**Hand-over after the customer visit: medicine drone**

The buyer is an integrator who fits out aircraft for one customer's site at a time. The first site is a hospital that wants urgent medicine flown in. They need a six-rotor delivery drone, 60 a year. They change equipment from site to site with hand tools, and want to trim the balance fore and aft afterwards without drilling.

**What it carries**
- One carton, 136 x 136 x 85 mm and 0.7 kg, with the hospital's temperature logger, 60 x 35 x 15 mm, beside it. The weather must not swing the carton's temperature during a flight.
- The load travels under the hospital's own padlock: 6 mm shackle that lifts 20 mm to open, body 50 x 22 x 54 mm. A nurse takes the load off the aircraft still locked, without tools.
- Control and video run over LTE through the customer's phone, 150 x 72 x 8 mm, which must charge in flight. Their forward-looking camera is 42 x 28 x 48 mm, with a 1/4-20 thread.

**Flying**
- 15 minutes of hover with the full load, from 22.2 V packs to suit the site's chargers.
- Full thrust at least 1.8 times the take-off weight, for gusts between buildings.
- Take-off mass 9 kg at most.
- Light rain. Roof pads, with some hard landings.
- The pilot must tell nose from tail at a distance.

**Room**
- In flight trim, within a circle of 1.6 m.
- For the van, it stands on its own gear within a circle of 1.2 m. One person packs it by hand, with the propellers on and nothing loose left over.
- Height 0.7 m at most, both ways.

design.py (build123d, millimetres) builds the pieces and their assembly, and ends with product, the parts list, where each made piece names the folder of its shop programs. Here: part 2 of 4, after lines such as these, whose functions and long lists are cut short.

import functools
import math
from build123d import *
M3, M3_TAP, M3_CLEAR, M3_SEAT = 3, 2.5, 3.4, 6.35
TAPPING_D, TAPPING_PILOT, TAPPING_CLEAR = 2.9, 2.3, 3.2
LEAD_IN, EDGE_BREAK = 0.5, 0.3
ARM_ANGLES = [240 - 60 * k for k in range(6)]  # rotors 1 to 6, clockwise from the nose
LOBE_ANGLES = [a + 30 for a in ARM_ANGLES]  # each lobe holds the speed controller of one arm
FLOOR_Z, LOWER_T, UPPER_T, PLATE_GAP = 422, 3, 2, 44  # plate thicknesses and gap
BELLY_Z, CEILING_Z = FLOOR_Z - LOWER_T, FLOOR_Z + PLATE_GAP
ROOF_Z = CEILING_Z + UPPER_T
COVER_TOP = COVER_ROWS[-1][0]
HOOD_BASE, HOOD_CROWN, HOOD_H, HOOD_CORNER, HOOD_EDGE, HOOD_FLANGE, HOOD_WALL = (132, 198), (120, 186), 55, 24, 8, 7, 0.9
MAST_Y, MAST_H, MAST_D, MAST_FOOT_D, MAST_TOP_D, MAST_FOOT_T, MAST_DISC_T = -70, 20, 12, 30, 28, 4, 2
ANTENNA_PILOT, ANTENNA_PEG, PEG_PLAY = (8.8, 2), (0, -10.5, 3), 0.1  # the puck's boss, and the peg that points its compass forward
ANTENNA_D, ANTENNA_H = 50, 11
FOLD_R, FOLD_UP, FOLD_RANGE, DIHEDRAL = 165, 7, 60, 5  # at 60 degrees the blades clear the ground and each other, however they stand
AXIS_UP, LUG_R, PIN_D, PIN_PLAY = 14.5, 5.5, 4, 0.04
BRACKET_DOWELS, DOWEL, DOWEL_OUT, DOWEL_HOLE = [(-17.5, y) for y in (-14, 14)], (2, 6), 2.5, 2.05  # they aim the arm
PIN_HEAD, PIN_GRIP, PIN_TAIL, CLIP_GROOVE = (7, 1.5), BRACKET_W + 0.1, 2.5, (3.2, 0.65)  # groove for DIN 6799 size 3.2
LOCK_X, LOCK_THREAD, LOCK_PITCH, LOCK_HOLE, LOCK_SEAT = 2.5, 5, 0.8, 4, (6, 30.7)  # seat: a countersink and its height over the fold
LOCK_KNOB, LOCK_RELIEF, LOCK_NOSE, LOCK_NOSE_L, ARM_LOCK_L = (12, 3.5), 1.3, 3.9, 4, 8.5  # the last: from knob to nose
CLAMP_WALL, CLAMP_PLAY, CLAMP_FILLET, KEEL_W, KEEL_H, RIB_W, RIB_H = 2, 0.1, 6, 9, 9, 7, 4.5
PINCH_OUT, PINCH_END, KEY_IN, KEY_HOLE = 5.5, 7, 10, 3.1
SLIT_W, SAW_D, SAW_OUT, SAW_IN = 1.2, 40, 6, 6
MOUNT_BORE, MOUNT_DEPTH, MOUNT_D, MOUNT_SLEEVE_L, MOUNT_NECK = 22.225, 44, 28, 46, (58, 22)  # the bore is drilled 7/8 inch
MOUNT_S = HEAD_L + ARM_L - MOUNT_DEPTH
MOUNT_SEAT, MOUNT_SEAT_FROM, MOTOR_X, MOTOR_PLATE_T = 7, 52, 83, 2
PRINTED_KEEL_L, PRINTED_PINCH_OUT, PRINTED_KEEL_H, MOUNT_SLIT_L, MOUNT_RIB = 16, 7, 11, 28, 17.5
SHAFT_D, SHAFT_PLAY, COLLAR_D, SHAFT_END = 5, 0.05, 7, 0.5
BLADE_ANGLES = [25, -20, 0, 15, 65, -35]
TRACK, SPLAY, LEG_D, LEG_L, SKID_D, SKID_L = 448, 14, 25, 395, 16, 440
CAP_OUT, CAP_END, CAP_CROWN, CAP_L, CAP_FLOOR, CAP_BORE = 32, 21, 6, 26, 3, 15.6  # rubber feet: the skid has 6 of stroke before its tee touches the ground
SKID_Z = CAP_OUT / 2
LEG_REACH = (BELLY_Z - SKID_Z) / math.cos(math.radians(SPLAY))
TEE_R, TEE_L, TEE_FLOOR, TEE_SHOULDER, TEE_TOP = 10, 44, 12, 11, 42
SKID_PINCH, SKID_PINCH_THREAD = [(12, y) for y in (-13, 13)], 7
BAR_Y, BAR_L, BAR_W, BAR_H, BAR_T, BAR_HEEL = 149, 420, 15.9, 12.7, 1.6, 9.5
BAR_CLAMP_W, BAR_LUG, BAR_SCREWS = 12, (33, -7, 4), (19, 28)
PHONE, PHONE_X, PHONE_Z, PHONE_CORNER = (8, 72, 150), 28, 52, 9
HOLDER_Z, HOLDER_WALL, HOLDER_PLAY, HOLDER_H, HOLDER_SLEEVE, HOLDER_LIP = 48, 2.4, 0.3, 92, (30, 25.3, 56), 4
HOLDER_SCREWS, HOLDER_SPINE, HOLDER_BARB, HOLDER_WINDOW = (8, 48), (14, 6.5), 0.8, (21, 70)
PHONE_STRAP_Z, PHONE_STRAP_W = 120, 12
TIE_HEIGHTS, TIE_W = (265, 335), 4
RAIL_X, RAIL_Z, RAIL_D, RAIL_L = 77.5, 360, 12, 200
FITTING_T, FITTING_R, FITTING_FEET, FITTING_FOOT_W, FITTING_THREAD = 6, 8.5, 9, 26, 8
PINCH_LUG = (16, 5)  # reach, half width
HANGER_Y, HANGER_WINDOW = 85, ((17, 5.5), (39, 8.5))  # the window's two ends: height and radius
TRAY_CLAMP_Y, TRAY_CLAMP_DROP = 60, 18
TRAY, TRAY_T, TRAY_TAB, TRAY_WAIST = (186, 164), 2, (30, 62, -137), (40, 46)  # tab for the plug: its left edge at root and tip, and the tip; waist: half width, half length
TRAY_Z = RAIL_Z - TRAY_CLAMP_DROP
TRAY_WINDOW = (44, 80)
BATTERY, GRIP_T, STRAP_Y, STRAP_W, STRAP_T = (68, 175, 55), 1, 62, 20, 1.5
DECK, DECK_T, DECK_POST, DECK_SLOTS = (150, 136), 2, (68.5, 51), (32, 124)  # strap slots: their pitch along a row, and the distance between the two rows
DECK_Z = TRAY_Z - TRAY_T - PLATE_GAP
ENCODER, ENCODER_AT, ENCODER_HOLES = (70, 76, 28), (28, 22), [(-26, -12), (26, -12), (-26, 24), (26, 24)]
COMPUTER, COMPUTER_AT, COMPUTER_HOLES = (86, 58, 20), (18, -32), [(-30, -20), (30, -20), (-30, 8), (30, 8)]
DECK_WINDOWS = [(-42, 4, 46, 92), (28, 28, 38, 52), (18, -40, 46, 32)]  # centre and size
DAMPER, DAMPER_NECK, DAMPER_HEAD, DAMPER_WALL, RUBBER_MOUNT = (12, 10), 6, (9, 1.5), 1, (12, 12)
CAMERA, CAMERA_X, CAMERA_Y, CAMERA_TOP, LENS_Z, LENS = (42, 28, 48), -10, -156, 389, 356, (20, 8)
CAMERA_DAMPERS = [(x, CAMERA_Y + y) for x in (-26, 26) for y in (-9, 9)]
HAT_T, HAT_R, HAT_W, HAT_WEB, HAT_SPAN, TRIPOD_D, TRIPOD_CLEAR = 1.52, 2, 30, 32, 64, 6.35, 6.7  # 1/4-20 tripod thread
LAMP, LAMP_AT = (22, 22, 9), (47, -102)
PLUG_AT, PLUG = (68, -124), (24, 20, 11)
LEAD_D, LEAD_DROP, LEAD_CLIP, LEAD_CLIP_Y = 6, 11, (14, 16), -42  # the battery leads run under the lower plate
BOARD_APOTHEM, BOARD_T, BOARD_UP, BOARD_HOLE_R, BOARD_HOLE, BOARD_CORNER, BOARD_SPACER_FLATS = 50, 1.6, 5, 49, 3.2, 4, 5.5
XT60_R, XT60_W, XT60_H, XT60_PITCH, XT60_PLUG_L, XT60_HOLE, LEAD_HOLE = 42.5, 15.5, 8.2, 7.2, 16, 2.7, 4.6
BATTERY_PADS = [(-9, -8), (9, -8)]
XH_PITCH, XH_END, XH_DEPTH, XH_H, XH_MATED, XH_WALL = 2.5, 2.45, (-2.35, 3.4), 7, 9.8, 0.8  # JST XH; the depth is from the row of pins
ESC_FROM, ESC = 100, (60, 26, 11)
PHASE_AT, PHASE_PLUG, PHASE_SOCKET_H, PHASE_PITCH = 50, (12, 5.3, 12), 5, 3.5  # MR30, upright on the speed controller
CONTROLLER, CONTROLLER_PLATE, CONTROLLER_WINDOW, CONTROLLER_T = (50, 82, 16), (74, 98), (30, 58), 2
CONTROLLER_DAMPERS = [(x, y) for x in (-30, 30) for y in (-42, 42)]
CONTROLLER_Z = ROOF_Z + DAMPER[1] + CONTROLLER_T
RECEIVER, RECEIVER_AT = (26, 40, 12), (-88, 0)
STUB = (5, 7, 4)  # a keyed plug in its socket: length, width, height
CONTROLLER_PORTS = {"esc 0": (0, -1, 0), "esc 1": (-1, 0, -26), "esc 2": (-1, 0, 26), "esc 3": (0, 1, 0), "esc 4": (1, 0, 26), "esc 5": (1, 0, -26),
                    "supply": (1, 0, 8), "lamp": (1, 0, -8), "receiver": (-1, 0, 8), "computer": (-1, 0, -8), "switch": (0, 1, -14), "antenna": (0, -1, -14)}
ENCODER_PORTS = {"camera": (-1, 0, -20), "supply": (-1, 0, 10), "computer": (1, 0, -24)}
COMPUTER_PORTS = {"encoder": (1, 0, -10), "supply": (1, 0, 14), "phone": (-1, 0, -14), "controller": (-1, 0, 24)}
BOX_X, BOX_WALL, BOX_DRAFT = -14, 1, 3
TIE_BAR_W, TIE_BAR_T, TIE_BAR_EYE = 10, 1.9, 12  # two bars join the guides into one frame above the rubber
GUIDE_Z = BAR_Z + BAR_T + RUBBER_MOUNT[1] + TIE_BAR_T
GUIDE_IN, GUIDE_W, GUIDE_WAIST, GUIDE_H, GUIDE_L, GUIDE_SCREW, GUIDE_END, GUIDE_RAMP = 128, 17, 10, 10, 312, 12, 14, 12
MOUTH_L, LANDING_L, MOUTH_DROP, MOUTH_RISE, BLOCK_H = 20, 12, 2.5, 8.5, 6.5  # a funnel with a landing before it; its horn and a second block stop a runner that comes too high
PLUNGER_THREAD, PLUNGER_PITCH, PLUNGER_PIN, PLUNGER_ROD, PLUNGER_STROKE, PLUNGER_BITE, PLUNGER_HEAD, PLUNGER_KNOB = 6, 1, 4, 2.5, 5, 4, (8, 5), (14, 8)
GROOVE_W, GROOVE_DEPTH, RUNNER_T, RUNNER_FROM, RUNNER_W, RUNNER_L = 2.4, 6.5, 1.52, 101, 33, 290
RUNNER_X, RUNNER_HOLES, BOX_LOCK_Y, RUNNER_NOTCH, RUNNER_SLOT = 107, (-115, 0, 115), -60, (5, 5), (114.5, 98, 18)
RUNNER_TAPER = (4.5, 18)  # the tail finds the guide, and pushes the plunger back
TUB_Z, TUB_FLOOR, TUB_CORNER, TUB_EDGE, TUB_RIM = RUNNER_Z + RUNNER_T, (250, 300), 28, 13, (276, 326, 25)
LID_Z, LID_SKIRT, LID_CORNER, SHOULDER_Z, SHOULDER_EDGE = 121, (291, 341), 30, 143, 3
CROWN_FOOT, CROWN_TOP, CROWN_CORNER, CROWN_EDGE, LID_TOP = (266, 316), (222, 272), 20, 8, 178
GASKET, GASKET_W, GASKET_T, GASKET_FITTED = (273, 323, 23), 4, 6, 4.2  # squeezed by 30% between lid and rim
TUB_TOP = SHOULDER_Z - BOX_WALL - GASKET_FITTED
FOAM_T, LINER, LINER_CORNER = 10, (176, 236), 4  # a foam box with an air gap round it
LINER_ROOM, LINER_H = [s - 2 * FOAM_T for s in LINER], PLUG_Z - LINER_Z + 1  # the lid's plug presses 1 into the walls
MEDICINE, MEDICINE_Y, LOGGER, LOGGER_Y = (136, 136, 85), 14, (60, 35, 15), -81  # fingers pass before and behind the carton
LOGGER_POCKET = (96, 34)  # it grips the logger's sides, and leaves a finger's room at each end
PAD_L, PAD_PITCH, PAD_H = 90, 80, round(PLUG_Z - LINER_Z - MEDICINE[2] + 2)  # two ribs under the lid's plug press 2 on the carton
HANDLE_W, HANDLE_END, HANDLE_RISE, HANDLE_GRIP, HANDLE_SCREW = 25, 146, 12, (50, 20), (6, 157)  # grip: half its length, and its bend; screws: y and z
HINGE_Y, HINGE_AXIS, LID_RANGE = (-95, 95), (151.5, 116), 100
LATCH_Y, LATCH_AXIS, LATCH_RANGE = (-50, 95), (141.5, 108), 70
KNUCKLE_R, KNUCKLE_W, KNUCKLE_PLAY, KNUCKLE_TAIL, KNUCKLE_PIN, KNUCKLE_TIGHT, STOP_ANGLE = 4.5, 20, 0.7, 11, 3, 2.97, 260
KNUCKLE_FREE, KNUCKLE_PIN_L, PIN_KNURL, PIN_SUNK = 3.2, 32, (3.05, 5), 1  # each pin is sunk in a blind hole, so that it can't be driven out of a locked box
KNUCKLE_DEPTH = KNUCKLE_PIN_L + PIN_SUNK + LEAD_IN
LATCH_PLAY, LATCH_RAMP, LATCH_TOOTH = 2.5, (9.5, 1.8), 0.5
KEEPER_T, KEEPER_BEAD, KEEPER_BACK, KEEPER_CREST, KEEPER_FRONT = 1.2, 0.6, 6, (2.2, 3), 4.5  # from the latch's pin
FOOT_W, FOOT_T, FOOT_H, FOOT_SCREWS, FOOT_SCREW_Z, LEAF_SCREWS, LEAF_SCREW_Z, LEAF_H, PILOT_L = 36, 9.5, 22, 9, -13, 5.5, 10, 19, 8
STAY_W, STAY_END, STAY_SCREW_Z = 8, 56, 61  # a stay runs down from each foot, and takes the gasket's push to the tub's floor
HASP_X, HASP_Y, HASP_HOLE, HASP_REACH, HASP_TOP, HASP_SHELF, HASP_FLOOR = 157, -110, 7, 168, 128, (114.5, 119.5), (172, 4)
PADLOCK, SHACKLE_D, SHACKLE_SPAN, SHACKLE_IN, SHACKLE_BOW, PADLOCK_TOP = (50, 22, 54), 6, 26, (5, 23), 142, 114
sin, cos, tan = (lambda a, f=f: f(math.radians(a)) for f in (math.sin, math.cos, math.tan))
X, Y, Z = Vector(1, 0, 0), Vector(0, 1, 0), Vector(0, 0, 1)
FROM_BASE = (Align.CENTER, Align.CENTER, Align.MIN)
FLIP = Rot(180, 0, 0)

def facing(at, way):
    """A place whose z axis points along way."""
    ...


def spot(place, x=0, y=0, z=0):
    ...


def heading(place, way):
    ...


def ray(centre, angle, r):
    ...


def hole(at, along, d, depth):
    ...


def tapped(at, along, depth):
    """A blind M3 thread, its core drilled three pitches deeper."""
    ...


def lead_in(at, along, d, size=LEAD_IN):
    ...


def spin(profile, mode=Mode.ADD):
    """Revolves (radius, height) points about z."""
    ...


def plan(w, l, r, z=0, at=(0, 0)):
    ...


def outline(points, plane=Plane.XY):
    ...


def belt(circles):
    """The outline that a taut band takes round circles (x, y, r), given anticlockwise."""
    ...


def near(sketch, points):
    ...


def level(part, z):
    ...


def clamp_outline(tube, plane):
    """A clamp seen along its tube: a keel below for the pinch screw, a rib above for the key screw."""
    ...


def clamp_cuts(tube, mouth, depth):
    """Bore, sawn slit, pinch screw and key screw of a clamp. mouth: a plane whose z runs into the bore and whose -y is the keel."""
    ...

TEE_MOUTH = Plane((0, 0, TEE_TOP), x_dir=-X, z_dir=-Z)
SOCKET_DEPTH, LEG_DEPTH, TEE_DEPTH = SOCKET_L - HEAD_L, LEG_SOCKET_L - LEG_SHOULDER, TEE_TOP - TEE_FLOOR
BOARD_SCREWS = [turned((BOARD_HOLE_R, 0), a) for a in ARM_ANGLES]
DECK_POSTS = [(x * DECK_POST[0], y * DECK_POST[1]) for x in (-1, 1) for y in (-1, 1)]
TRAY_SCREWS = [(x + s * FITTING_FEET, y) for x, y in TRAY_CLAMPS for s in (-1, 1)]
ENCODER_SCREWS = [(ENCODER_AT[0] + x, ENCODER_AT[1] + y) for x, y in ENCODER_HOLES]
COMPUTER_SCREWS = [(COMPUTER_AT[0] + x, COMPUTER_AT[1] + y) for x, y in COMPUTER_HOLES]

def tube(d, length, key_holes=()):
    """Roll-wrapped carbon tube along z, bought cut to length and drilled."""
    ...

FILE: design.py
def make_skid_tee():
    """Origin on the skid's axis; z along the leg. Two screws draw the outer side shut on the skid."""
    half, seat = LEG_D / 2 + CLAMP_WALL + 0.5, -KEEL_W / 2
    with BuildPart() as tee:
        extrude(Plane.XZ * belt([(0, 0, TEE_R), (half, seat, 0), (half, TEE_SHOULDER, 0), (-half, TEE_SHOULDER, 0), (-half, TEE_SHOULDER - 2, 0)]), TEE_L / 2, both=True)
        extrude(clamp_outline(LEG_D, TEE_MOUTH), TEE_TOP - TEE_SHOULDER)
        clamp_cuts(LEG_D, TEE_MOUTH, TEE_DEPTH)
        hole((0, -TEE_L / 2, 0), Y, SKID_D + CLAMP_PLAY, TEE_L)
        for side in (-1, 1):
            lead_in((0, side * TEE_L / 2, 0), -side * Y, SKID_D + CLAMP_PLAY)
        Box(half, TEE_L, SLIT_W, align=(Align.MIN, Align.CENTER, Align.CENTER), mode=Mode.SUBTRACT)
        for x, y in SKID_PINCH:
            hole((x, y, seat), -Z, M3_SEAT, TEE_R)
            hole((x, y, seat), Z, M3_CLEAR, -seat)
            tapped((x, y, 0), Z, SKID_PINCH_THREAD)
    return tee.part


def make_leg_tube():
    return tube(LEG_D, LEG_L, (KEY_IN, LEG_L - KEY_IN))


def make_skid_tube():
    return tube(SKID_D, SKID_L)


def make_skid_cap():
    """A barrel of rubber, stretched over the skid's end."""
    r, end, bore, mouth, middle = CAP_OUT / 2, CAP_END / 2, CAP_BORE / 2, CAP_L - CAP_FLOOR, CAP_L / 2 - CAP_FLOOR
    with BuildPart() as cap:
        with BuildSketch(Plane.XZ) as half:
            crown = [(r, middle - CAP_CROWN), (r, middle + CAP_CROWN)]
            Polygon((0, -CAP_FLOOR), (end, -CAP_FLOOR), *crown, (end, mouth), (bore + LEAD_IN, mouth), (bore, mouth - LEAD_IN), (bore, 0), (0, 0), align=None)
            fillet(near(half, crown), 2 * CAP_CROWN)
        revolve(axis=Axis.Z)
    return cap.part


def make_bar_clamp():
    """Origin on the skid's axis. The two screws that hold the cross bar also draw the slit shut."""
    reach, low, high = BAR_LUG
    with BuildPart() as clamp:
        with BuildSketch(Plane.XZ) as side:
            Circle(TEE_R)
            with Locations((-reach, low)):
                Rectangle(reach, high - low, align=Align.MIN)
            fillet(near(side, [(-math.sqrt(TEE_R ** 2 - z * z), z) for z in (low, high)]), 3.5)
            Circle((SKID_D + CLAMP_PLAY) / 2, mode=Mode.SUBTRACT)
            Rectangle(reach, SLIT_W, align=(Align.MAX, Align.CENTER), mode=Mode.SUBTRACT)
        extrude(amount=BAR_CLAMP_W / 2, both=True)
        for x in BAR_SCREWS:
            hole((-x, 0, 0), Z, M3_CLEAR, high)
            hole((-x, 0, 0), -Z, M3, -low)
    return clamp.part


MOUNT_XS = [BOX_X + side * (GUIDE_IN + GUIDE_SCREW) for side in (-1, 1)]
BAR_HOLES = sorted(side * x for side in (-1, 1) for x in [TRACK / 2 - s for s in BAR_SCREWS] + [abs(x) for x in MOUNT_XS])


def make_cross_bar():
    """Aluminium angle, origin at its heel; drilled alike at both ends, so that one piece serves front and rear."""
    with BuildPart() as bar:
        extrude(outline([(0, 0), (BAR_W, 0), (BAR_W, BAR_T), (BAR_T, BAR_T), (BAR_T, BAR_H), (0, BAR_H)], Plane.YZ), BAR_L / 2, both=True)
        for x in BAR_HOLES:
            hole((x, BAR_HEEL, 0), Z, M3_CLEAR, BAR_T)
    return bar.part


def make_phone():
    thick, wide, long = PHONE
    with BuildPart() as phone:
        with BuildSketch(Plane.YZ):
            with Locations((0, long / 2)):
                RectangleRounded(wide, long, PHONE_CORNER)
        extrude(amount=thick / 2, both=True)
        with BuildSketch(Plane.YZ.offset(thick / 2)):
            with Locations((0, long / 2)):
                RectangleRounded(wide - 10, long - 24, 1)
        extrude(amount=-0.2, mode=Mode.SUBTRACT)
        extrude(plan(6, 11, 2, long), 14)  # the USB plug
    return phone.part


def make_phone_holder():
    """Origin on the leg's axis. The phone drops into the pocket, and the spine snaps over its top."""
    thick, wide, long = PHONE
    (outside, bore, high), floor = HOLDER_SLEEVE, PHONE_Z - HOLDER_Z
    back = PHONE_X - thick / 2 - HOLDER_PLAY
    keel, top = bore / 2 + PRINTED_KEEL_H, floor + long + 0.2
    with BuildPart() as holder:
        with BuildSketch():
            Circle(outside / 2)
            Rectangle(KEEL_W, keel, align=(Align.CENTER, Align.MAX))
            Rectangle(back, HOLDER_SPINE[0], align=(Align.MIN, Align.CENTER))
            Circle(bore / 2, mode=Mode.SUBTRACT)
            Rectangle(SLIT_W, keel, align=(Align.CENTER, Align.MAX), mode=Mode.SUBTRACT)
        extrude(amount=high)
        extrude(plan(thick + 2 * (HOLDER_PLAY + HOLDER_WALL), wide + 2 * (HOLDER_PLAY + HOLDER_WALL), 3, 0, (PHONE_X, 0)), HOLDER_H)
        with Locations((PHONE_X, 0, floor)):
            Box(thick + 2 * HOLDER_PLAY, wide + 2 * HOLDER_PLAY, HOLDER_H, align=FROM_BASE, mode=Mode.SUBTRACT)
        with Locations((PHONE_X + thick / 2, 0, floor + 2 * HOLDER_LIP)):
            Box(thick, wide - 2 * HOLDER_LIP, HOLDER_H, align=FROM_BASE, mode=Mode.SUBTRACT)
        with BuildSketch(Plane.YZ.offset(back)):
            with Locations((0, floor + HOLDER_H / 2)), GridLocations(HOLDER_WINDOW[0] + HOLDER_SPINE[0] + 2 * HOLDER_LIP, 0, 2, 1):
                SlotOverall(HOLDER_WINDOW[1], HOLDER_WINDOW[0], 90)
        extrude(amount=-HOLDER_WALL, mode=Mode.SUBTRACT)
        barb = back + HOLDER_PLAY + HOLDER_BARB
        extrude(outline([(back - HOLDER_SPINE[1], high), (back, high), (back, top - 0.5), (barb, top + 0.2), (barb, top + 1), (back, top + 6), (back - HOLDER_WALL, top + 6),
                         (back - HOLDER_SPINE[1], HOLDER_H)], Plane.XZ), HOLDER_SPINE[0] / 2, both=True)
        for z in HOLDER_SCREWS:
            hole((-KEEL_W, -bore / 2 - PRINTED_PINCH_OUT, z), X, M3_CLEAR, 2 * KEEL_W)
    return holder.part


def make_phone_strap():
    """Draws the phone against the holder's spine, so that it can't lean out from under the barb."""
    (thick, wide, long), (spine, deep) = PHONE, HOLDER_SPINE
    tip = PHONE_Z - HOLDER_Z + long + 6.2
    behind = thick / 2 + HOLDER_PLAY + deep - (deep - HOLDER_WALL) * (PHONE_STRAP_Z - HOLDER_H) / (tip - HOLDER_H)
    half = [(thick / 2, wide / 2), (-thick / 2, wide / 2), (-behind, spine / 2)]
    with BuildPart() as strap:
        with BuildSketch():
            for r, mode in ((STRAP_T, Mode.ADD), (0, Mode.SUBTRACT)):
                add(belt([(x, y, r) for x, y in half + [(x, -y) for x, y in reversed(half)]]), mode=mode)
        extrude(amount=PHONE_STRAP_W)
    return strap.part


def make_cable_tie():
    with BuildPart() as tie:
        with BuildSketch():
            add(belt([(0, 0, LEG_D / 2 + 1), (0, LEG_D / 2 + 2, 3)]))
            add(belt([(0, 0, LEG_D / 2), (0, LEG_D / 2 + 2, 2)]), mode=Mode.SUBTRACT)
        extrude(amount=TIE_W)
    return tie.part


# ================================================================ equipment under the hub
def rail_fitting(reach, window=None):
    """Origin on the rail's axis: a foot with two threads at +z, a pinch lug at -z."""
    lug, half, foot = *PINCH_LUG, FITTING_FOOT_W / 2
    with BuildPart() as fitting:
        with BuildSketch(Plane.XZ) as side:
            add(belt([(0, 0, FITTING_R), (foot, reach - FITTING_THREAD - 3, 0), (foot, reach, 0), (-foot, reach, 0), (-foot, reach - FITTING_THREAD - 3, 0)]))
            Rectangle(2 * half, lug, align=(Align.CENTER, Align.MAX))
            fillet(near(side, [(s * half, -math.sqrt(FITTING_R ** 2 - half ** 2)) for s in (-1, 1)]), 3.5)
            Circle((RAIL_D + CLAMP_PLAY) / 2, mode=Mode.SUBTRACT)
            Rectangle(SLIT_W, lug, align=(Align.CENTER, Align.MAX), mode=Mode.SUBTRACT)
            if window:
                add(belt([(0, z, r) for z, r in window]), mode=Mode.SUBTRACT)
        extrude(amount=FITTING_T / 2, both=True)
        hole((0, 0, 3.5 - lug), X, M3_CLEAR, half)
        hole((0, 0, 3.5 - lug), -X, M3, half)
        for x in (-FITTING_FEET, FITTING_FEET):
            tapped((x, 0, reach), -Z, FITTING_THREAD)
    return fitting.part


def make_rail_hanger():
    return rail_fitting(BELLY_Z - RAIL_Z, HANGER_WINDOW)


def make_tray_clamp():
    return rail_fitting(TRAY_CLAMP_DROP)


def make_rail():
    return tube(RAIL_D, RAIL_L)


def make_battery_tray():
    (wide, long), (root, left, front), (x, y), right = TRAY, TRAY_TAB, TRAY_WAIST, TRAY[0] / 2
    with BuildPart() as tray:
        with BuildSketch() as sketch:
            Polygon((-wide / 2, -long / 2), (root, -long / 2), (left, front), (right, front), (right, -y), (x, -y), (x, y), (right, y), (right, long / 2),
                    (-wide / 2, long / 2), (-wide / 2, y), (-x, y), (-x, -y), (-wide / 2, -y), align=None)
            fillet(sketch.vertices(), 6)
            RectangleRounded(*TRAY_WINDOW, 8, mode=Mode.SUBTRACT)
            with GridLocations(BATTERY[0] + 2.5, 2 * STRAP_Y, 2, 2):
                SlotOverall(STRAP_W + 5, 4, 90, mode=Mode.SUBTRACT)
            with Locations(DECK_POSTS + TRAY_SCREWS):
                Circle(M3_CLEAR / 2, mode=Mode.SUBTRACT)
        extrude(amount=TRAY_T)
    return tray.part


def make_grip_pad():
    with BuildPart() as pad:
        extrude(plan(BATTERY[0] - 4, TRAY[1] - 4, 6), GRIP_T)
        extrude(plan(*TRAY_WINDOW, 8), GRIP_T, mode=Mode.SUBTRACT)
    return pad.part


def make_battery():
    with BuildPart() as battery:
        Box(*BATTERY, align=FROM_BASE)
        fillet(battery.edges(), 4)
    return battery.part


def make_battery_strap():
    """Hook-and-loop webbing round the battery and the tray."""
    low, high = -GRIP_T - TRAY_T, BATTERY[2]
    with BuildPart() as strap:
        with BuildSketch(Plane.XZ) as loop:
            with Locations((0, (low + high) / 2)):
                RectangleRounded(BATTERY[0] + 2 * STRAP_T, high - low + 2 * STRAP_T, 0.5 + STRAP_T)
                RectangleRounded(BATTERY[0], high - low, 0.5, mode=Mode.SUBTRACT)
        extrude(amount=STRAP_W / 2, both=True)
    return strap.part


def make_battery_plug():
    """One half of the anti-spark pair; it lies along -x from the mating face."""
    long, wide, high = PLUG
    with BuildPart() as plug:
        with BuildSketch(Plane.YZ):
            with Locations((0, high / 2)):
                RectangleRounded(wide, high, 2.5)
        extrude(amount=-long)
    return plug.part


def make_lead_clip(d, pad):
    with BuildPart() as clip:
        extrude(plan(*pad, 2), -1.5)
        extrude(Plane.XZ * belt([(0, -LEAD_DROP, d / 2 + 1.2), (2, 0, 0), (-2, 0, 0)]), pad[1] / 2 - 2, both=True)
        hole((0, -pad[1] / 2, -LEAD_DROP), Y, d, pad[1])
    return clip.part


def make_equipment_deck():
    with BuildPart() as deck:
        with BuildSketch():
            RectangleRounded(*DECK, 6)
            for x, y, wide, long in DECK_WINDOWS:
                with Locations((x, y)):
                    RectangleRounded(wide, long, 8, mode=Mode.SUBTRACT)
            with GridLocations(*DECK_SLOTS, 4, 2):  # for units with other screw holes
                SlotOverall(STRAP_W + 5, 4, mode=Mode.SUBTRACT)
            with Locations(DECK_POSTS + ENCODER_SCREWS + COMPUTER_SCREWS):
                Circle(M3_CLEAR / 2, mode=Mode.SUBTRACT)
        extrude(amount=DECK_T)
    return deck.part


def port(size, side):
    """Where a lead leaves the plug on one side of a unit, and its heading."""
    dx, dy, along = side
    return Vector(dx * (size[0] / 2 + STUB[0]) + abs(dy) * along, dy * (size[1] / 2 + STUB[0]) + abs(dx) * along, size[2] / 2), Vector(dx, dy, 0)


def unit(size, ports=(), threads=(), ribs=0, top_threads=False):
    """A cased electronic unit with its plugs in place."""
    with BuildPart() as case:
        extrude(plan(size[0], size[1], 3), size[2])
        chamfer(level(case, 0) + level(case, size[2]), 0.8)
        if ribs:
            with Locations((0, 0, 0 if top_threads else size[2])), GridLocations(size[0] * 0.7 / ribs, 0, ribs, 1):
                Box(size[0] * 0.35 / ribs, size[1] * 0.7, 3, mode=Mode.SUBTRACT)
        for side in ports:
            at, way = port(size, side)
            with Locations(Plane(at - way * STUB[0] / 2, x_dir=way)):
                Box(*STUB)
        for x, y in threads:
            hole((x, y, size[2] * top_threads), -Z if top_threads else Z, M3, 6)
    return case.part


def make_video_encoder():
    return unit(ENCODER, ENCODER_PORTS.values(), ENCODER_HOLES, 8)


def make_link_computer():
    return unit(COMPUTER, COMPUTER_PORTS.values(), COMPUTER_HOLES, 8, True)


def make_camera():
    """Origin at its tripod thread; it hangs upside down."""
    wide, deep, high = CAMERA
    with BuildPart() as camera:
        with Locations((CAMERA_X, 0, -high / 2)):
            Box(wide, deep, high)
        fillet(camera.edges(), 3)
        with Locations(facing((0, -deep / 2, LENS_Z - CAMERA_TOP), -Y)):
            Cylinder(LENS[0] / 2 - 2, LENS[1], align=FROM_BASE)
        hole((0, -deep / 2 - LENS[1], LENS_Z - CAMERA_TOP), Y, LENS[0] - 8, 2)
        hole((0, 0, 0), -Z, TRIPOD_D, 8)
    return camera.part


HAT_H = BELLY_Z - DAMPER[1] - CAMERA_TOP


def make_camera_bracket():
    """A hat section; origin under the middle of its web."""
    web, span, t = HAT_WEB / 2, HAT_SPAN / 2, HAT_T
    half = [(web, 0), (web, HAT_H - t), (span, HAT_H - t), (span, HAT_H), (web - t, HAT_H), (web - t, t)]
    with BuildPart() as bracket:
        with BuildSketch(Plane.XZ) as side:
            Polygon(*half, *[(-x, z) for x, z in reversed(half)], align=None)
            fillet(near(side, [(s * x, z) for s in (-1, 1) for x, z in (half[0], half[4])]), HAT_R + t)
            fillet(near(side, [(s * x, z) for s in (-1, 1) for x, z in (half[1], half[5])]), HAT_R)
        extrude(amount=HAT_W / 2, both=True)
        hole((0, 0, 0), Z, TRIPOD_CLEAR, t)
        for x, y in CAMERA_DAMPERS:
            hole((x, y - CAMERA_Y, HAT_H), -Z, DAMPER_NECK, t)
    return bracket.part


def damper(under, over):
    """A hollow ball whose heads are drawn through a hole in each of two plates; under and over: their thicknesses."""
    (d, high), neck, (head, thick) = DAMPER, DAMPER_NECK / 2, DAMPER_HEAD
    with BuildPart() as ball:
        with BuildSketch(Plane.XZ):
            with Locations((0, high / 2)):
                RectangleRounded(d, high, (d - head) / 2 + DAMPER_WALL)
            Rectangle(2 * neck, under + thick, align=(Align.CENTER, Align.MAX))
            with Locations((0, high)):
                Rectangle(2 * neck, over + thick, align=(Align.CENTER, Align.MIN))
            with Locations((0, -under - thick / 2), (0, high + over + thick / 2)):
                Rectangle(head, thick)
            with Locations((0, high / 2)):
                RectangleRounded(d - 2 * DAMPER_WALL, high - 2 * DAMPER_WALL, (d - head) / 2, mode=Mode.SUBTRACT)
                Rectangle(2 * (neck - DAMPER_WALL), 3 * high, mode=Mode.SUBTRACT)
            split(bisect_by=Plane.YZ)
        revolve(axis=Axis.Z)
    return ball.part


def bobbin(d, high):
    """A rubber mount with an M3 thread in each end."""
    with BuildPart() as mount:
        spin([(0, 0), (d / 2, 0), (d / 2, 1), (d / 2 - 0.6, high / 2), (d / 2, high - 1), (d / 2, high), (0, high)])
        hole((0, 0, 0), Z, M3, high / 2 - 0.2)
        hole((0, 0, high), -Z, M3, high / 2 - 0.2)
    return mount.part


def make_status_lamp():
    with BuildPart() as lamp:
        extrude(plan(LAMP[0], LAMP[1], 4), LAMP[2])
        with Locations((0, 0, LAMP[2])):
            Sphere(7, 0, 90, align=FROM_BASE)
    return lamp.part


def make_arming_switch():
    with BuildPart() as switch:
        spin([(0, -14), (4.75, -14), (4.75, -LOWER_T), (3.5, -LOWER_T), (3.5, 4), (2, 4), (2, 9), (0, 9)])
        with Locations((0, 0, -19.1)):
            Box(6, 0.6, 5.1, align=FROM_BASE)
    return switch.part


# ================================================================ electrics in the hub
def make_power_board():
    with BuildPart() as board:
        with BuildSketch() as sketch:
            RegularPolygon(BOARD_APOTHEM, 6, major_radius=False)
            fillet(sketch.vertices(), BOARD_CORNER)
            with Locations(BOARD_SCREWS):
                Circle(BOARD_HOLE / 2, mode=Mode.SUBTRACT)
            with PolarLocations(XT60_R, 6, 30), GridLocations(0, XT60_PITCH, 1, 2):
                Circle(XT60_HOLE / 2, mode=Mode.SUBTRACT)
            with Locations(BATTERY_PADS):
                Circle(LEAD_HOLE / 2, mode=Mode.SUBTRACT)
        extrude(amount=BOARD_T)
    return board.part


def keyed(wide, high, cut, plane):
    """The outline of a plug with two corners cut off on its -x side."""
    w, h = wide / 2, high / 2
    return outline([(w, -h), (w, h), (cut - w, h), (-w, h - cut), (-w, cut - h), (cut - w, -h)], plane)


def xt60_section(x, wide, high):
    """An XT60's minus pole lies on the cut side, at -y."""
    return keyed(wide, high, 2.5, Plane((x, 0, XT60_H / 2), x_dir=Y, z_dir=X))


def make_power_socket():
    """XT60PW-F; origin between its solder pins."""
    with BuildPart() as socket:
        extrude(xt60_section(-1.85, XT60_W, XT60_H), 9.5, X)
        extrude(xt60_section(7.65, XT60_W - 1.7, XT60_H - 1.7), 7.7, X)
    return socket.part


def make_power_plug():
    with BuildPart() as plug:
        extrude(xt60_section(7.65, XT60_W, XT60_H), XT60_PLUG_L, X)
        extrude(xt60_section(7.65, XT60_W - 1.75, XT60_H - 1.75), 8, X, mode=Mode.SUBTRACT)
    return plug.part


def phase_section(less=0, z=0, x=0):
    return keyed(PHASE_PLUG[0] - less, PHASE_PLUG[1] - less, 1.2, Plane((x, 0, z), x_dir=Y, z_dir=Z))


def make_speed_controller():
    long, wide, high = ESC
    with BuildPart() as esc:
        extrude(plan(long, wide, 2, 0, (long / 2, 0)), high)
        with Locations((PHASE_AT / 2, 0, high)), GridLocations(0, 3.6, 1, 6):
            Box(PHASE_AT - 12, 1.8, 4, mode=Mode.SUBTRACT)
        extrude(phase_section(1.4, high, PHASE_AT), PHASE_SOCKET_H, Z)
    return esc.part


def make_phase_plug():
    with BuildPart() as plug:
        extrude(phase_section(), PHASE_PLUG[2], Z)
        extrude(phase_section(1.45), PHASE_SOCKET_H + 0.3, Z, mode=Mode.SUBTRACT)
    return plug.part


def xh_block(poles, less, low, high, mode=Mode.ADD):
    """The body of a JST XH header, less so much all round."""
    with Locations((0, sum(XH_DEPTH) / 2, low)):
        Box((poles - 1) * XH_PITCH + 2 * (XH_END - less), XH_DEPTH[1] - XH_DEPTH[0] - 2 * less, high - low, align=FROM_BASE, mode=mode)


def header(poles):
    """Origin in the middle of its row of pins; a slot in one wall keys the plug."""
    with BuildPart() as shroud:
        xh_block(poles, 0, 0, XH_H)
        xh_block(poles, XH_WALL, XH_PITCH, XH_H, Mode.SUBTRACT)
        with Locations((0, XH_DEPTH[0], XH_PITCH)):
            Box(XH_PITCH, 2 * XH_WALL, XH_H, align=FROM_BASE, mode=Mode.SUBTRACT)
    return shroud.part


def header_plug(poles):
    with BuildPart() as plug:
        xh_block(poles, XH_WALL - 0.02, XH_PITCH, XH_MATED)
        xh_block(poles, 0, XH_MATED - XH_WALL, XH_MATED)
        with Locations((0, XH_DEPTH[0] + XH_WALL, XH_PITCH)):
            Box(XH_PITCH - 0.3, 2 * XH_WALL, XH_MATED - XH_PITCH, align=FROM_BASE)
    return plug.part


def make_board_spacer():
    with BuildPart() as spacer:
        with BuildSketch():
            RegularPolygon(BOARD_SPACER_FLATS / 2, 6, major_radius=False)
            Circle(M3 / 2, mode=Mode.SUBTRACT)
        extrude(amount=BOARD_UP)
    return spacer.part


def make_controller_plate():
    with BuildPart() as plate:
        with BuildSketch():
            RectangleRounded(*CONTROLLER_PLATE, 6)
            RectangleRounded(*CONTROLLER_WINDOW, 6, mode=Mode.SUBTRACT)
            with Locations(CONTROLLER_DAMPERS):
                Circle(DAMPER_NECK / 2, mode=Mode.SUBTRACT)
        extrude(amount=CONTROLLER_T)
    return plate.part


def make_flight_controller():
    return unit(CONTROLLER, CONTROLLER_PORTS.values())


def make_receiver():
    return unit(RECEIVER, [(1, 0, 8)])


def make_antenna():
    with BuildPart() as puck:
        Cylinder(ANTENNA_D / 2, ANTENNA_H, align=FROM_BASE)
        fillet(level(puck, ANTENNA_H), 6)
        for x, y, d in ((0, 0, ANTENNA_PILOT[0]), ANTENNA_PEG):
            with Locations(facing((x, y, 0), -Z)):
                Cylinder(d / 2, ANTENNA_PILOT[1], align=FROM_BASE)
    return puck.part


# ================================================================ box and cradle; z as in the aircraft
GUIDE_FRONT = -GUIDE_L / 2 - MOUTH_L - LANDING_L
GUIDE_BLOCKS = [(GUIDE_FRONT + LANDING_L, -GUIDE_L / 2), (BOX_LOCK_Y - GUIDE_END / 2, BOX_LOCK_Y + GUIDE_END / 2)]  # from and to, along y


def guide_mouth():
    """The funnel and the room over the landing, as (y, z) points that run on past the guide's end."""
    throat, lip, horn, gap = -GUIDE_L / 2, GUIDE_FRONT - GUIDE_H, GUIDE_FRONT + LANDING_L, GROOVE_W / 2
    drop = MOUTH_DROP * (throat - lip) / (throat - GUIDE_FRONT)
    return [(throat, -gap), (throat, gap), (horn - LANDING_L, gap + MOUTH_RISE * (1 + LANDING_L / MOUTH_L)), (lip, gap + MOUTH_RISE * (1 + LANDING_L / MOUTH_L)), (lip, -gap - drop)]


def guide():
    """The right one, without the plunger's thread. Origin in the mouth of its groove, under the middle of the box."""
    half = GUIDE_L / 2
    with BuildPart() as rail:
        with BuildSketch(Plane.XY.offset(-GUIDE_H / 2)) as sketch:
            waists = [(GUIDE_END - half, BOX_LOCK_Y - GUIDE_END / 2), (BOX_LOCK_Y + GUIDE_END / 2, half - GUIDE_END)]
            edge = [p for a, b in waists for p in ((GUIDE_W, a), (GUIDE_WAIST, a + GUIDE_RAMP), (GUIDE_WAIST, b - GUIDE_RAMP), (GUIDE_W, b))]
            Polygon((0, GUIDE_FRONT), (GUIDE_WAIST, GUIDE_FRONT), (GUIDE_W, -half), *edge, (GUIDE_W, half), (0, half), align=None)
            fillet(near(sketch, [p for p in edge if p[0] == GUIDE_WAIST]), 8)
            fillet(near(sketch, [(GUIDE_W, half)]), 4)
        extrude(amount=GUIDE_H + BLOCK_H)
        ends = [GUIDE_FRONT, *(y for block in GUIDE_BLOCKS for y in block), half]
        for a, b in zip(ends[::2], ends[1::2]):
            with Locations((0, a, GUIDE_H / 2)):
                Box(GUIDE_W, b - a, BLOCK_H, align=Align.MIN, mode=Mode.SUBTRACT)
        with BuildSketch(Plane.YZ):
            with Locations((RUNNER_L / 2 - half, 0)):
                SlotCenterToCenter(GUIDE_L, GROOVE_W)
            add(outline(guide_mouth()))
        extrude(amount=GROOVE_DEPTH, mode=Mode.SUBTRACT)
        for y in (-BAR_Y, BAR_Y):
            hole((GUIDE_SCREW, y, -GUIDE_H / 2), Z, M3_CLEAR, GUIDE_H)
    return rail.part


def make_guide():
    with BuildPart() as rail:
        add(guide())
        hole((0, BOX_LOCK_Y, 0), X, PLUNGER_THREAD, GUIDE_W)
    return rail.part


def make_left_guide():
    with BuildPart() as rail:
        mirror(guide(), Plane.YZ)
    return rail.part


def make_tie_bar():
    span = 2 * (GUIDE_IN + GUIDE_SCREW)
    with BuildPart() as bar:
        with BuildSketch():
            Rectangle(span, TIE_BAR_W)
            with GridLocations(span, 0, 2, 1):
                Circle(TIE_BAR_EYE / 2)
                Circle(M3_CLEAR / 2, mode=Mode.SUBTRACT)
        extrude(amount=TIE_BAR_T)
    return bar.part


PLUNGER_NOSE = GROOVE_DEPTH - GUIDE_W
PLUNGER_TIP = RUNNER_FROM + RUNNER_W - PLUNGER_BITE - GUIDE_IN - GUIDE_W


def make_plunger_body():
    """Origin under its hexagon."""
    flats, high = PLUNGER_HEAD
    with BuildPart() as body:
        with BuildSketch():
            RegularPolygon(flats / 2, 6, major_radius=False)
        extrude(amount=high)
        spin([(0, PLUNGER_NOSE), (PLUNGER_THREAD / 2 - LEAD_IN, PLUNGER_NOSE), (PLUNGER_THREAD / 2, PLUNGER_NOSE + LEAD_IN), (PLUNGER_THREAD / 2, 0), (0, 0)])
        hole((0, 0, PLUNGER_STROKE - 2), -Z, PLUNGER_PIN + SHAFT_PLAY, GUIDE_W)
        hole((0, 0, 0), Z, PLUNGER_ROD + SHAFT_PLAY, high)
    return body.part


def make_plunger_pin():
    """The unit's own spring holds the knob against the hexagon, and the pin in the runner's notch."""
    pin, rod, (knob, long), high = PLUNGER_PIN / 2, PLUNGER_ROD / 2, PLUNGER_KNOB, PLUNGER_HEAD[1]
    with BuildPart() as piece:
        spin([(0, PLUNGER_TIP), (pin - LEAD_IN, PLUNGER_TIP), (pin, PLUNGER_TIP + LEAD_IN), (pin, -2), (rod, -2), (rod, high), (knob / 4, high), (knob / 4, high + long / 2),
              (knob / 2, high + long - 2), (knob / 2, high + long), (0, high + long)])
    return piece.part


def make_runner():
    (wide, deep), edge, half = RUNNER_NOTCH, RUNNER_FROM + RUNNER_W, RUNNER_L / 2
    with BuildPart() as runner:
        with BuildSketch() as sketch:
            corners = [(RUNNER_FROM, half), (RUNNER_FROM, -half), (edge, -half)]
            Polygon(*corners, (edge, half - RUNNER_TAPER[1]), (edge - RUNNER_TAPER[0], half), align=None)
            chamfer(near(sketch, corners), 2)
            with Locations((edge, BOX_LOCK_Y)):
                Rectangle(2 * deep, wide, mode=Mode.SUBTRACT)
            with Locations([(RUNNER_SLOT[0], y / 2) for y in RUNNER_HOLES[::2]]):
                SlotOverall(*RUNNER_SLOT[1:], 90, mode=Mode.SUBTRACT)
            with Locations([(RUNNER_X, y) for y in RUNNER_HOLES]):
                Circle(M3_CLEAR / 2, mode=Mode.SUBTRACT)
        extrude(amount=RUNNER_T / 2, both=True)
    return runner.part


def tub_wall(z, y=0):
    """On the tub's outer face: x out of it, z up along it."""
    return Pos(TUB_FLOOR[0] / 2 + (z - TUB_Z) * tan(BOX_DRAFT), y, z) * Rot(0, BOX_DRAFT, 0)


def lid_skirt(y=0):
    """The same at the lower edge of the lid's skirt."""
    return Pos(LID_SKIRT[0] / 2, y, LID_Z) * Rot(0, -BOX_DRAFT, 0)

def seen_from(place, x, z):
    point = spot(place.inverse(), x, 0, z)
    return (point.X, point.Z)


LEFT = Rot(0, 0, 180)
HINGE_FEET = [LEFT * tub_wall(HINGE_AXIS[1], y) for y in HINGE_Y]
LATCH_FEET = [tub_wall(LATCH_AXIS[1], y) for y in LATCH_Y]
HASP_FOOT = tub_wall(HASP_SHELF[0], HASP_Y)
HINGE_LEAVES = [LEFT * lid_skirt(y) for y in HINGE_Y]
TUB_SCREWS = [foot * Pos(-BOX_WALL, s * FOOT_SCREWS, FOOT_SCREW_Z) * Rot(0, -90, 0) for foot in HINGE_FEET + LATCH_FEET for s in (-1, 1)]
TUB_SCREWS += [HASP_FOOT * Pos(-BOX_WALL, s * LEAF_SCREWS, FOOT_SCREW_Z) * Rot(0, -90, 0) for s in (-1, 1)]
TUB_SCREWS += [side * tub_wall(STAY_SCREW_Z, y) * Pos(-BOX_WALL, 0, 0) * Rot(0, -90, 0) for side, ys in ((LEFT, HINGE_Y), (Pos(), LATCH_Y)) for y in ys]
LID_SCREWS = [leaf * Pos(-BOX_WALL, s * LEAF_SCREWS, LEAF_SCREW_Z) * Rot(0, -90, 0) for leaf in HINGE_LEAVES + [lid_skirt(HASP_Y)] for s in (-1, 1)]
RUNNER_SCREWS = [(s * RUNNER_X, y) for s in (1, -1) for y in RUNNER_HOLES]
CROWN_LEAN = math.degrees(math.atan((CROWN_FOOT[0] - CROWN_TOP[0]) / 2 / (LID_TOP - SHOULDER_Z)))
HANDLE_SCREWS = [side * Pos(CROWN_FOOT[0] / 2 - (HANDLE_SCREW[1] - SHOULDER_Z) * tan(CROWN_LEAN), s * HANDLE_SCREW[0], HANDLE_SCREW[1]) * Rot(0, 90 - CROWN_LEAN, 0)
                 for side in (Pos(), LEFT) for s in (-1, 1)]  # on the lid's outer face


def tub_body(wall=0, above=0):
    size = lambda z: [s + 2 * (z - TUB_Z) * tan(BOX_DRAFT) - 2 * wall for s in TUB_FLOOR]
    with BuildPart() as body:
        loft([plan(*size(z), TUB_CORNER - wall, z) for z in (TUB_Z + wall, TUB_TOP + above)], ruled=True)
        fillet(level(body, TUB_Z + wall), TUB_EDGE - wall)
    return body.part


def make_tub():
    with BuildPart() as tub:
        add(tub_body())
        extrude(plan(*TUB_RIM, TUB_TOP), -BOX_WALL)
        under_rim = tub.faces().filter_by(Plane.XY).sort_by(Axis.Z)[1]
        fillet(under_rim.inner_wires()[0].edges(), BOX_WALL)
        add(tub_body(BOX_WALL, 1), mode=Mode.SUBTRACT)
        fillet(tub.faces().sort_by(Axis.Z)[-1].inner_wires()[0].edges(), 2 * BOX_WALL)
        for screw in TUB_SCREWS:
            hole(spot(screw, z=1), heading(screw, -Z), TAPPING_CLEAR, BOX_WALL + 2)
        for x, y in RUNNER_SCREWS:
            hole((x, y, TUB_Z), Z, M3_CLEAR, BOX_WALL)
    return tub.part


def lid_body(wall=0, below=0):
    skirt = lambda z: [s - 2 * (z - LID_Z) * tan(BOX_DRAFT) - 2 * wall for s in LID_SKIRT]
    crown = lambda z: [s - 2 * (z - SHOULDER_Z) * tan(CROWN_LEAN) - 2 * wall / cos(CROWN_LEAN) for s in CROWN_FOOT]
    with BuildPart() as body:
        loft([plan(*skirt(z), LID_CORNER - wall, z) for z in (LID_Z - below, SHOULDER_Z - wall)], ruled=True)
        fillet(level(body, SHOULDER_Z - wall), SHOULDER_EDGE - wall)
        loft([plan(*crown(z), CROWN_CORNER - wall, z) for z in (SHOULDER_Z - wall, LID_TOP - wall)], ruled=True)
        fillet(level(body, LID_TOP - wall), CROWN_EDGE - wall)
    return body.part


def make_lid():
    with BuildPart() as lid:
        add(lid_body())
        add(lid_body(BOX_WALL, 1), mode=Mode.SUBTRACT)
        for screw in LID_SCREWS + HANDLE_SCREWS:
            hole(spot(screw, z=1), heading(screw, -Z), TAPPING_CLEAR, BOX_WALL + 2)
    return lid.part


def make_handle():
    """Webbing across the middle of the lid, by which the box is drawn out level and carried."""
    (grip, bend), end = HANDLE_GRIP, CROWN_FOOT[0] / 2 - (HANDLE_END - SHOULDER_Z) * tan(CROWN_LEAN)
    half = [(end, HANDLE_END, 0), (CROWN_TOP[0] / 2 - CROWN_EDGE * tan(45 - CROWN_LEAN / 2), LID_TOP - CROWN_EDGE, CROWN_EDGE), (grip, LID_TOP + HANDLE_RISE - bend, bend)]
    with BuildPart() as handle:
        with BuildSketch(Plane.XZ):
            for more, mode in ((STRAP_T, Mode.ADD), (0, Mode.SUBTRACT)):
                add(belt([(x, z, r + more) for x, z, r in half + [(-x, z, r) for x, z, r in reversed(half)]]), mode=mode)
        extrude(amount=HANDLE_W / 2, both=True)
        split(bisect_by=Plane.XY.offset(HANDLE_END + 1))
        for screw in HANDLE_SCREWS:
            hole(spot(screw, z=-1), heading(screw, Z), TAPPING_CLEAR, STRAP_T + 2)
    return handle.part


def knuckle_foot(axis):
    """Two ears on the tub's wall; the web between them is the stop of a leaf or a latch."""
    o, stop = seen_from(tub_wall(axis[1]), *axis), STOP_ANGLE + BOX_DRAFT
    end, low = ((z - axis[1]) / cos(BOX_DRAFT) for z in (STAY_END, STAY_SCREW_Z))
    with BuildPart() as foot:
        with BuildSketch(Plane.XZ):
            add(belt([(0, -FOOT_H, 0), (FOOT_T, -FOOT_H, 0), (*ray(o, stop, KNUCKLE_TAIL + 2), 0), (*o, KNUCKLE_R), (0, 3, 0)]))
        extrude(amount=FOOT_W / 2, both=True)
        with BuildSketch(Plane.XZ):
            Polygon(o, *[ray(o, a, FOOT_W) for a in (stop, 330, 400, 470)], ray(o, 170, 8), align=None)
            with Locations(o):
                Circle(KNUCKLE_R + 0.7)
        extrude(amount=(KNUCKLE_W + KNUCKLE_PLAY) / 2, both=True, mode=Mode.SUBTRACT)
        extrude(outline([(0, end), (FOOT_T, end), (FOOT_T, -FOOT_H), (0, -FOOT_H)], Plane.XZ), STAY_W / 2, both=True)
        hole((o[0], -FOOT_W / 2, o[1]), Y, KNUCKLE_TIGHT, KNUCKLE_DEPTH)
        for y, z in ((-FOOT_SCREWS, FOOT_SCREW_Z), (FOOT_SCREWS, FOOT_SCREW_Z), (0, low)):
            hole((0, y, z), X, TAPPING_PILOT, PILOT_L)
    return foot.part


def make_hinge_foot():
    return knuckle_foot(HINGE_AXIS)


def make_latch_foot():
    return knuckle_foot(LATCH_AXIS)


def make_hinge_leaf():
    o, tail = seen_from(lid_skirt(), *HINGE_AXIS), STOP_ANGLE + LID_RANGE - BOX_DRAFT
    with BuildPart() as leaf:
        with BuildSketch(Plane.XZ):
            Polygon(o, ray(o, tail, KNUCKLE_TAIL), ray(o, tail + 12, KNUCKLE_TAIL), (FOOT_T, LEAF_SCREW_Z), (FOOT_T, LEAF_H - 2), (FOOT_T - 2, LEAF_H), (0, LEAF_H), (0, 1), ray(o, 120, KNUCKLE_R - 0.5), align=None)
            with Locations(o):
                Circle(KNUCKLE_R)
                Circle(KNUCKLE_FREE / 2, mode=Mode.SUBTRACT)
        extrude(amount=KNUCKLE_W / 2, both=True)
        for y in (-LEAF_SCREWS, LEAF_SCREWS):
            hole((0, y, LEAF_SCREW_Z), X, TAPPING_PILOT, PILOT_L)
    return leaf.part


def make_latch():
    """Origin on its pin. The ramp draws the lid down; the tooth passes the keeper's bead as the gasket gives, and then lies behind it, straight above the pin."""
    hook, inner, tail, (nose, rise) = SHOULDER_Z + KEEPER_T - LATCH_AXIS[1], LID_SKIRT[0] / 2 - LATCH_AXIS[0] + LATCH_PLAY, STOP_ANGLE + LATCH_RANGE, LATCH_RAMP
    clear, top = hook + KEEPER_BEAD + 0.3, hook + 5
    with BuildPart() as latch:
        with BuildSketch(Plane.XZ):
            Polygon((0, 0), ray((0, 0), tail, KNUCKLE_TAIL), ray((0, 0), tail + 14, KNUCKLE_TAIL), (inner + 4, 8), (inner + 4, hook), (inner + 6, top + 2), (inner + 3, top + 3), (inner, top),
                    (-nose, top), (-nose, hook + rise), (-LATCH_TOOTH, hook), (LATCH_TOOTH, hook), (KEEPER_CREST[0], clear), (inner, clear), (inner, 11), (0, KNUCKLE_R - 0.5), align=None)
            Circle(KNUCKLE_R)
            Circle(KNUCKLE_FREE / 2, mode=Mode.SUBTRACT)
        extrude(amount=KNUCKLE_W / 2, both=True)
    return latch.part


def make_latch_keeper():
    """Origin on the lid's shoulder, above the latch's pin; it wraps the shoulder's edge."""
    crest, low = KEEPER_T + KEEPER_BEAD, 1 - SHOULDER_EDGE
    centre = LID_SKIRT[0] / 2 - (SHOULDER_Z - LID_Z) * tan(BOX_DRAFT) - SHOULDER_EDGE * tan(45 - BOX_DRAFT / 2) - LATCH_AXIS[0]
    with BuildPart() as keeper:
        with BuildSketch(Plane.XZ):
            Polygon((-KEEPER_BACK, 0), (centre, 0), (centre, low), (KEEPER_FRONT, low), (KEEPER_FRONT, KEEPER_T), (KEEPER_CREST[1], crest), (KEEPER_CREST[0], crest),
                    (LATCH_TOOTH + 0.1, KEEPER_T), (-KEEPER_BACK, KEEPER_T), align=None)
            with Locations((centre, -SHOULDER_EDGE)):
                Circle(SHOULDER_EDGE, mode=Mode.SUBTRACT)
        extrude(amount=KNUCKLE_W / 2, both=True)
    return keeper.part


def make_tub_hasp():
    """It also carries the padlock, which stays on the box. Its floor is level underneath, and passes over the guide's horn."""
    wall, (low, high), (reach, thick), seat = tub_wall(HASP_SHELF[0]), HASP_SHELF, HASP_FLOOR, PADLOCK_TOP - PADLOCK[2]
    here = lambda x, z: seen_from(wall, x, z)
    with BuildPart() as hasp:
        extrude(outline([here(tub_wall(seat - thick).position.X, seat - thick), here(reach, seat - thick), here(reach, seat), (FOOT_T / 2, here(HASP_X - 25, seat)[1]), (FOOT_T / 2, -FOOT_H), (FOOT_T, -FOOT_H + 3), (FOOT_T, -5), here(HASP_X - 12, low),
                         here(HASP_REACH, low), here(HASP_REACH, high), (0, here(wall.position.X, high)[1])], Plane.XZ), KNUCKLE_W / 2, both=True)
        hole(spot(wall.inverse(), HASP_X, 0, low - 1), heading(wall.inverse(), Z), HASP_HOLE, 10)
        for y in (-LEAF_SCREWS, LEAF_SCREWS):
            hole((0, y, FOOT_SCREW_Z), X, TAPPING_PILOT, PILOT_L)
    return hasp.part


def make_lid_hasp():
    here = lambda x, z: seen_from(lid_skirt(), x, z)
    with BuildPart() as hasp:
        extrude(outline([(0, 1), here(HASP_REACH, LID_Z + 1), here(HASP_REACH, HASP_TOP), here(HASP_X - 3, HASP_TOP), (FOOT_T - 0.5, LEAF_SCREW_Z + 3), (FOOT_T - 3.5, LEAF_H), (0, LEAF_H)], Plane.XZ), KNUCKLE_W / 2, both=True)
        hole(spot(lid_skirt().inverse(), HASP_X, 0, LID_Z), heading(lid_skirt().inverse(), Z), HASP_HOLE, HASP_TOP)
        for y in (-LEAF_SCREWS, LEAF_SCREWS):
            hole((0, y, LEAF_SCREW_Z), X, TAPPING_PILOT, PILOT_L)
    return hasp.part


def make_padlock_shackle():
    r = SHACKLE_SPAN / 2
    with BuildPart() as shackle:
        with BuildLine(Plane.XZ):
            Line((-r, PADLOCK_TOP - SHACKLE_IN[0]), (-r, SHACKLE_BOW))
            ThreePointArc((-r, SHACKLE_BOW), (0, SHACKLE_BOW + r), (r, SHACKLE_BOW))
            Line((r, SHACKLE_BOW), (r, PADLOCK_TOP - SHACKLE_IN[1]))
        with BuildSketch(Plane.XY.offset(PADLOCK_TOP - SHACKLE_IN[0])):
            with Locations((-r, 0)):
                Circle(SHACKLE_D / 2)
        sweep()
    return shackle.part


def make_padlock_body():
    wide, thick, high = PADLOCK
    with BuildPart() as body:
        with Locations((0, 0, PADLOCK_TOP - high / 2)):
            Box(wide, thick, high)
        fillet(body.edges().filter_by(Axis.Y).group_by(Axis.Z)[0], 14)
        fillet(body.edges().filter_by(Axis.Y).group_by(Axis.Z)[-1], 4)
        with BuildSketch(Plane.XZ.offset(thick / 2)):
            with Locations((0, PADLOCK_TOP - high / 2 - 3)):
                RectangleRounded(30, 28, 6)
                Circle(6, mode=Mode.SUBTRACT)
        extrude(amount=-1.5, mode=Mode.SUBTRACT)
        hole((-SHACKLE_SPAN / 2, 0, PADLOCK_TOP), -Z, SHACKLE_D + 0.1, SHACKLE_IN[0])
        hole((SHACKLE_SPAN / 2, 0, PADLOCK_TOP), -Z, SHACKLE_D - 0.02, SHACKLE_IN[1])
    return body.part


def foam(size, corner, thick, openings=()):
    """Cut from foam sheet; an opening is (width, length, corner, x, y)."""
    with BuildPart() as sheet:
        extrude(plan(*size, corner), thick)
        for w, l, r, x, y in openings:
            extrude(plan(w, l, r, 0, (x, y)), thick, mode=Mode.SUBTRACT)
    return sheet.part


def make_gasket():
    w, l, r = GASKET
    return foam((w, l), r, GASKET_T, [(w - 2 * GASKET_W, l - 2 * GASKET_W, r - GASKET_W, 0, 0)])


def make_liner_sheet():
    """The liner's floor, and the plug in the lid."""
    return foam(LINER, LINER_CORNER, FOAM_T)


def make_liner_side():
    return foam((LINER_H, LINER[1]), 0.5, FOAM_T)


def make_liner_end():
    return foam((LINER_ROOM[0], LINER_H), 0.5, FOAM_T)


def make_cushion():
    return foam(LINER_ROOM, LINER_CORNER, FOAM_T, [(*MEDICINE[:2], 3, 0, MEDICINE_Y), (*LOGGER_POCKET, 3, 0, LOGGER_Y)])


def make_lid_pad():
    return foam((PAD_L, PAD_H), 0.5, FOAM_T)


def make_medicine():
    with BuildPart() as carton:
        extrude(plan(*MEDICINE[:2], 3), MEDICINE[2])
    return carton.part


def make_logger():
    with BuildPart() as logger:
        extrude(plan(*LOGGER[:2], 3), LOGGER[2])
        extrude(plan(30, 16, 1, LOGGER[2]), -0.5, mode=Mode.SUBTRACT)
    return logger.part


# ================================================================ standard parts
def screw(d, length, head, key):
    """head: (radius, height) points from the rim to the top."""
    with BuildPart() as piece:
        spin([(0, -length), (0.38 * d, -length), (d / 2, 0.12 * d - length), (d / 2, 0), *head, (0, head[-1][1])])
        with BuildSketch(Plane.XY.offset(head[-1][1])):
            RegularPolygon(key / 2, 6, major_radius=False)
        extrude(amount=-0.55 * head[-1][1], mode=Mode.SUBTRACT)
    return piece.part


@functools.cache
def cap_screw(length):
    return screw(M3, length, [(2.75, 0), (2.75, 2.7), (2.5, 3)], 2.5)


@functools.cache
def button_screw(length):
    return screw(M3, length, [(2.85, 0), (2.85, 0.25), (2.6, 0.66), (2, 1.25), (1.3, 1.65)], 2)


@functools.cache
def tapping_screw(length):
    with BuildPart() as piece:
        spin([(0, -length), (0.3, -length), (TAPPING_D / 2, 2.32 - length), (TAPPING_D / 2, 0), (2.75, 0), (2.75, 1.39), (1.8, 2.41), (0, 2.41)])
        with Locations((0, 0, 2.41)):
            Box(2.8, 0.6, 2.6, mode=Mode.SUBTRACT)
            Box(0.6, 2.8, 2.6, mode=Mode.SUBTRACT)
    return piece.part


def make_thumb_screw():
    with BuildPart() as piece:
        spin([(0, -8), (1.15, -8), (M3 / 2, -7.64), (M3 / 2, 0), (5.7, 0), (6, 0.3), (6, 2.2), (5.7, 2.5), (0, 2.5)])
    return piece.part


def nut(d, flats, high, collar=0):
    with BuildPart() as piece:
        with BuildSketch():
            RegularPolygon(flats / 2, 6, major_radius=False)
        extrude(amount=high)
        if collar:
            spin([(0, high), (flats / 2 - 0.15, high), (flats / 2 - 0.15, high + collar - 0.4), (flats / 2 - 0.55, high + collar), (0, high + collar)])
        hole((0, 0, 0), Z, d, high + collar)
    return piece.part


def washer(bore, d, thick):
    with BuildPart() as piece:
        spin([(bore / 2, 0), (d / 2, 0), (d / 2, thick), (bore / 2, thick)])
    return piece.part


def make_e_clip():
    with BuildPart() as piece:
        with BuildSketch():
            Circle(3.5)
            Circle(CLIP_GROOVE[0] / 2, mode=Mode.SUBTRACT)
            Rectangle(4, 2.8, align=(Align.MIN, Align.CENTER), mode=Mode.SUBTRACT)
        extrude(amount=0.6)
    return piece.part


def make_knuckle_pin():
    r, (knurl, long), c, end = KNUCKLE_PIN / 2, PIN_KNURL, EDGE_BREAK, KNUCKLE_PIN_L
    with BuildPart() as piece:
        spin([(0, 0), (r - c, 0), (r, c), (r, end - long), (knurl / 2, end - long + c), (knurl / 2, end - c), (r - c, end), (0, end)])
    return piece.part


def make_dowel():
    (d, long), c = DOWEL, 0.2
    with BuildPart() as piece:
        spin([(0, 0), (d / 2 - c, 0), (d / 2, c), (d / 2, long - c), (d / 2 - c, long), (0, long)])
    return piece.part


# ================================================================ where each copy stands
ROOT = [Rot(0, 0, a) * Pos(FOLD_R, 0, FLOOR_Z + FOLD_UP) for a in ARM_ANGLES]
ARM = [p * Rot(0, -DIHEDRAL, 0) * Pos(0, 0, AXIS_UP) for p in ROOT]
MOUNT = [p * Pos(MOUNT_S, 0, 0) for p in ARM]
MOTOR = [p * Pos(MOTOR_X, 0, MOUNT_SEAT + MOTOR_PLATE_T) for p in MOUNT]
ROTOR = [p * Rot(0, 0, blade - a) for p, blade, a in zip(MOTOR, BLADE_ANGLES, ARM_ANGLES)]
LOBE = [Rot(0, 0, a) * Pos(0, 0, FLOOR_Z) for a in LOBE_ANGLES]
SKID = [Rot(0, 0, a) * Pos(TRACK / 2, 0, SKID_Z) for a in (0, 180)]
LEG = [p * Rot(0, -SPLAY, 0) for p in SKID]
LEG_TOP = [p * Pos(0, 0, LEG_REACH) for p in LEG]
BOX = Pos(BOX_X, 0, 0)
HOLDER = LEG[1] * Pos(0, 0, HOLDER_Z)
MAST = Pos(0, MAST_Y, COVER_TOP + HOOD_H)
BATTERY_PLACE = Pos(0, 0, TRAY_Z + GRIP_T)
CONTROLLER_PLACE, RECEIVER_PLACE = Pos(0, 0, CONTROLLER_Z), Pos(*RECEIVER_AT, ROOF_Z)
ENCODER_PLACE, COMPUTER_PLACE = Pos(*ENCODER_AT, DECK_Z), Pos(*COMPUTER_AT, DECK_Z - DECK_T - COMPUTER[2])
CRADLE = BOX * Pos(0, 0, GUIDE_Z + GUIDE_H / 2)
ARM_LOCKS = [p * Pos(LOCK_X, 0, LOCK_SEAT[1] + ARM_LOCK_L - (LOCK_SEAT[0] - LOCK_NOSE) / 2) for p in ROOT]
BOX_LOCK = CRADLE * facing((GUIDE_IN + GUIDE_W, BOX_LOCK_Y, 0), X)
BOBBINS = [(x, y) for x in reversed(MOUNT_XS) for y in (-BAR_Y, BAR_Y)]
ALONG_ARM, ALONG_Y = Plane((0, 0, 0), x_dir=Y, z_dir=X).location, Rot(90, 0, 0)
PADLOCK_PLACE = BOX * Pos(HASP_X + SHACKLE_SPAN / 2, HASP_Y, 0)
FITTING_PINCH = facing((PINCH_LUG[1], 0, 3.5 - PINCH_LUG[0]), X)
MOUNT_PINCH = Pos(PINCH_END, 0, -MOUNT_BORE / 2 - PRINTED_PINCH_OUT)
HOLDER_PINCH = [HOLDER * Pos(0, -HOLDER_SLEEVE[1] / 2 - PRINTED_PINCH_OUT, z) for z in HOLDER_SCREWS]


def above(points, z):
    return [Pos(x, y, z) for x, y in points]


def below(points, z):
    return [Pos(x, y, z) * FLIP for x, y in points]


def each(frames, *places):
    return [frame * place for frame in frames for place in places]


def outward(points, z):
    return [Pos(x, y, z) * Rot(0, 0, 0 if x > 0 else 180) for x, y in points]
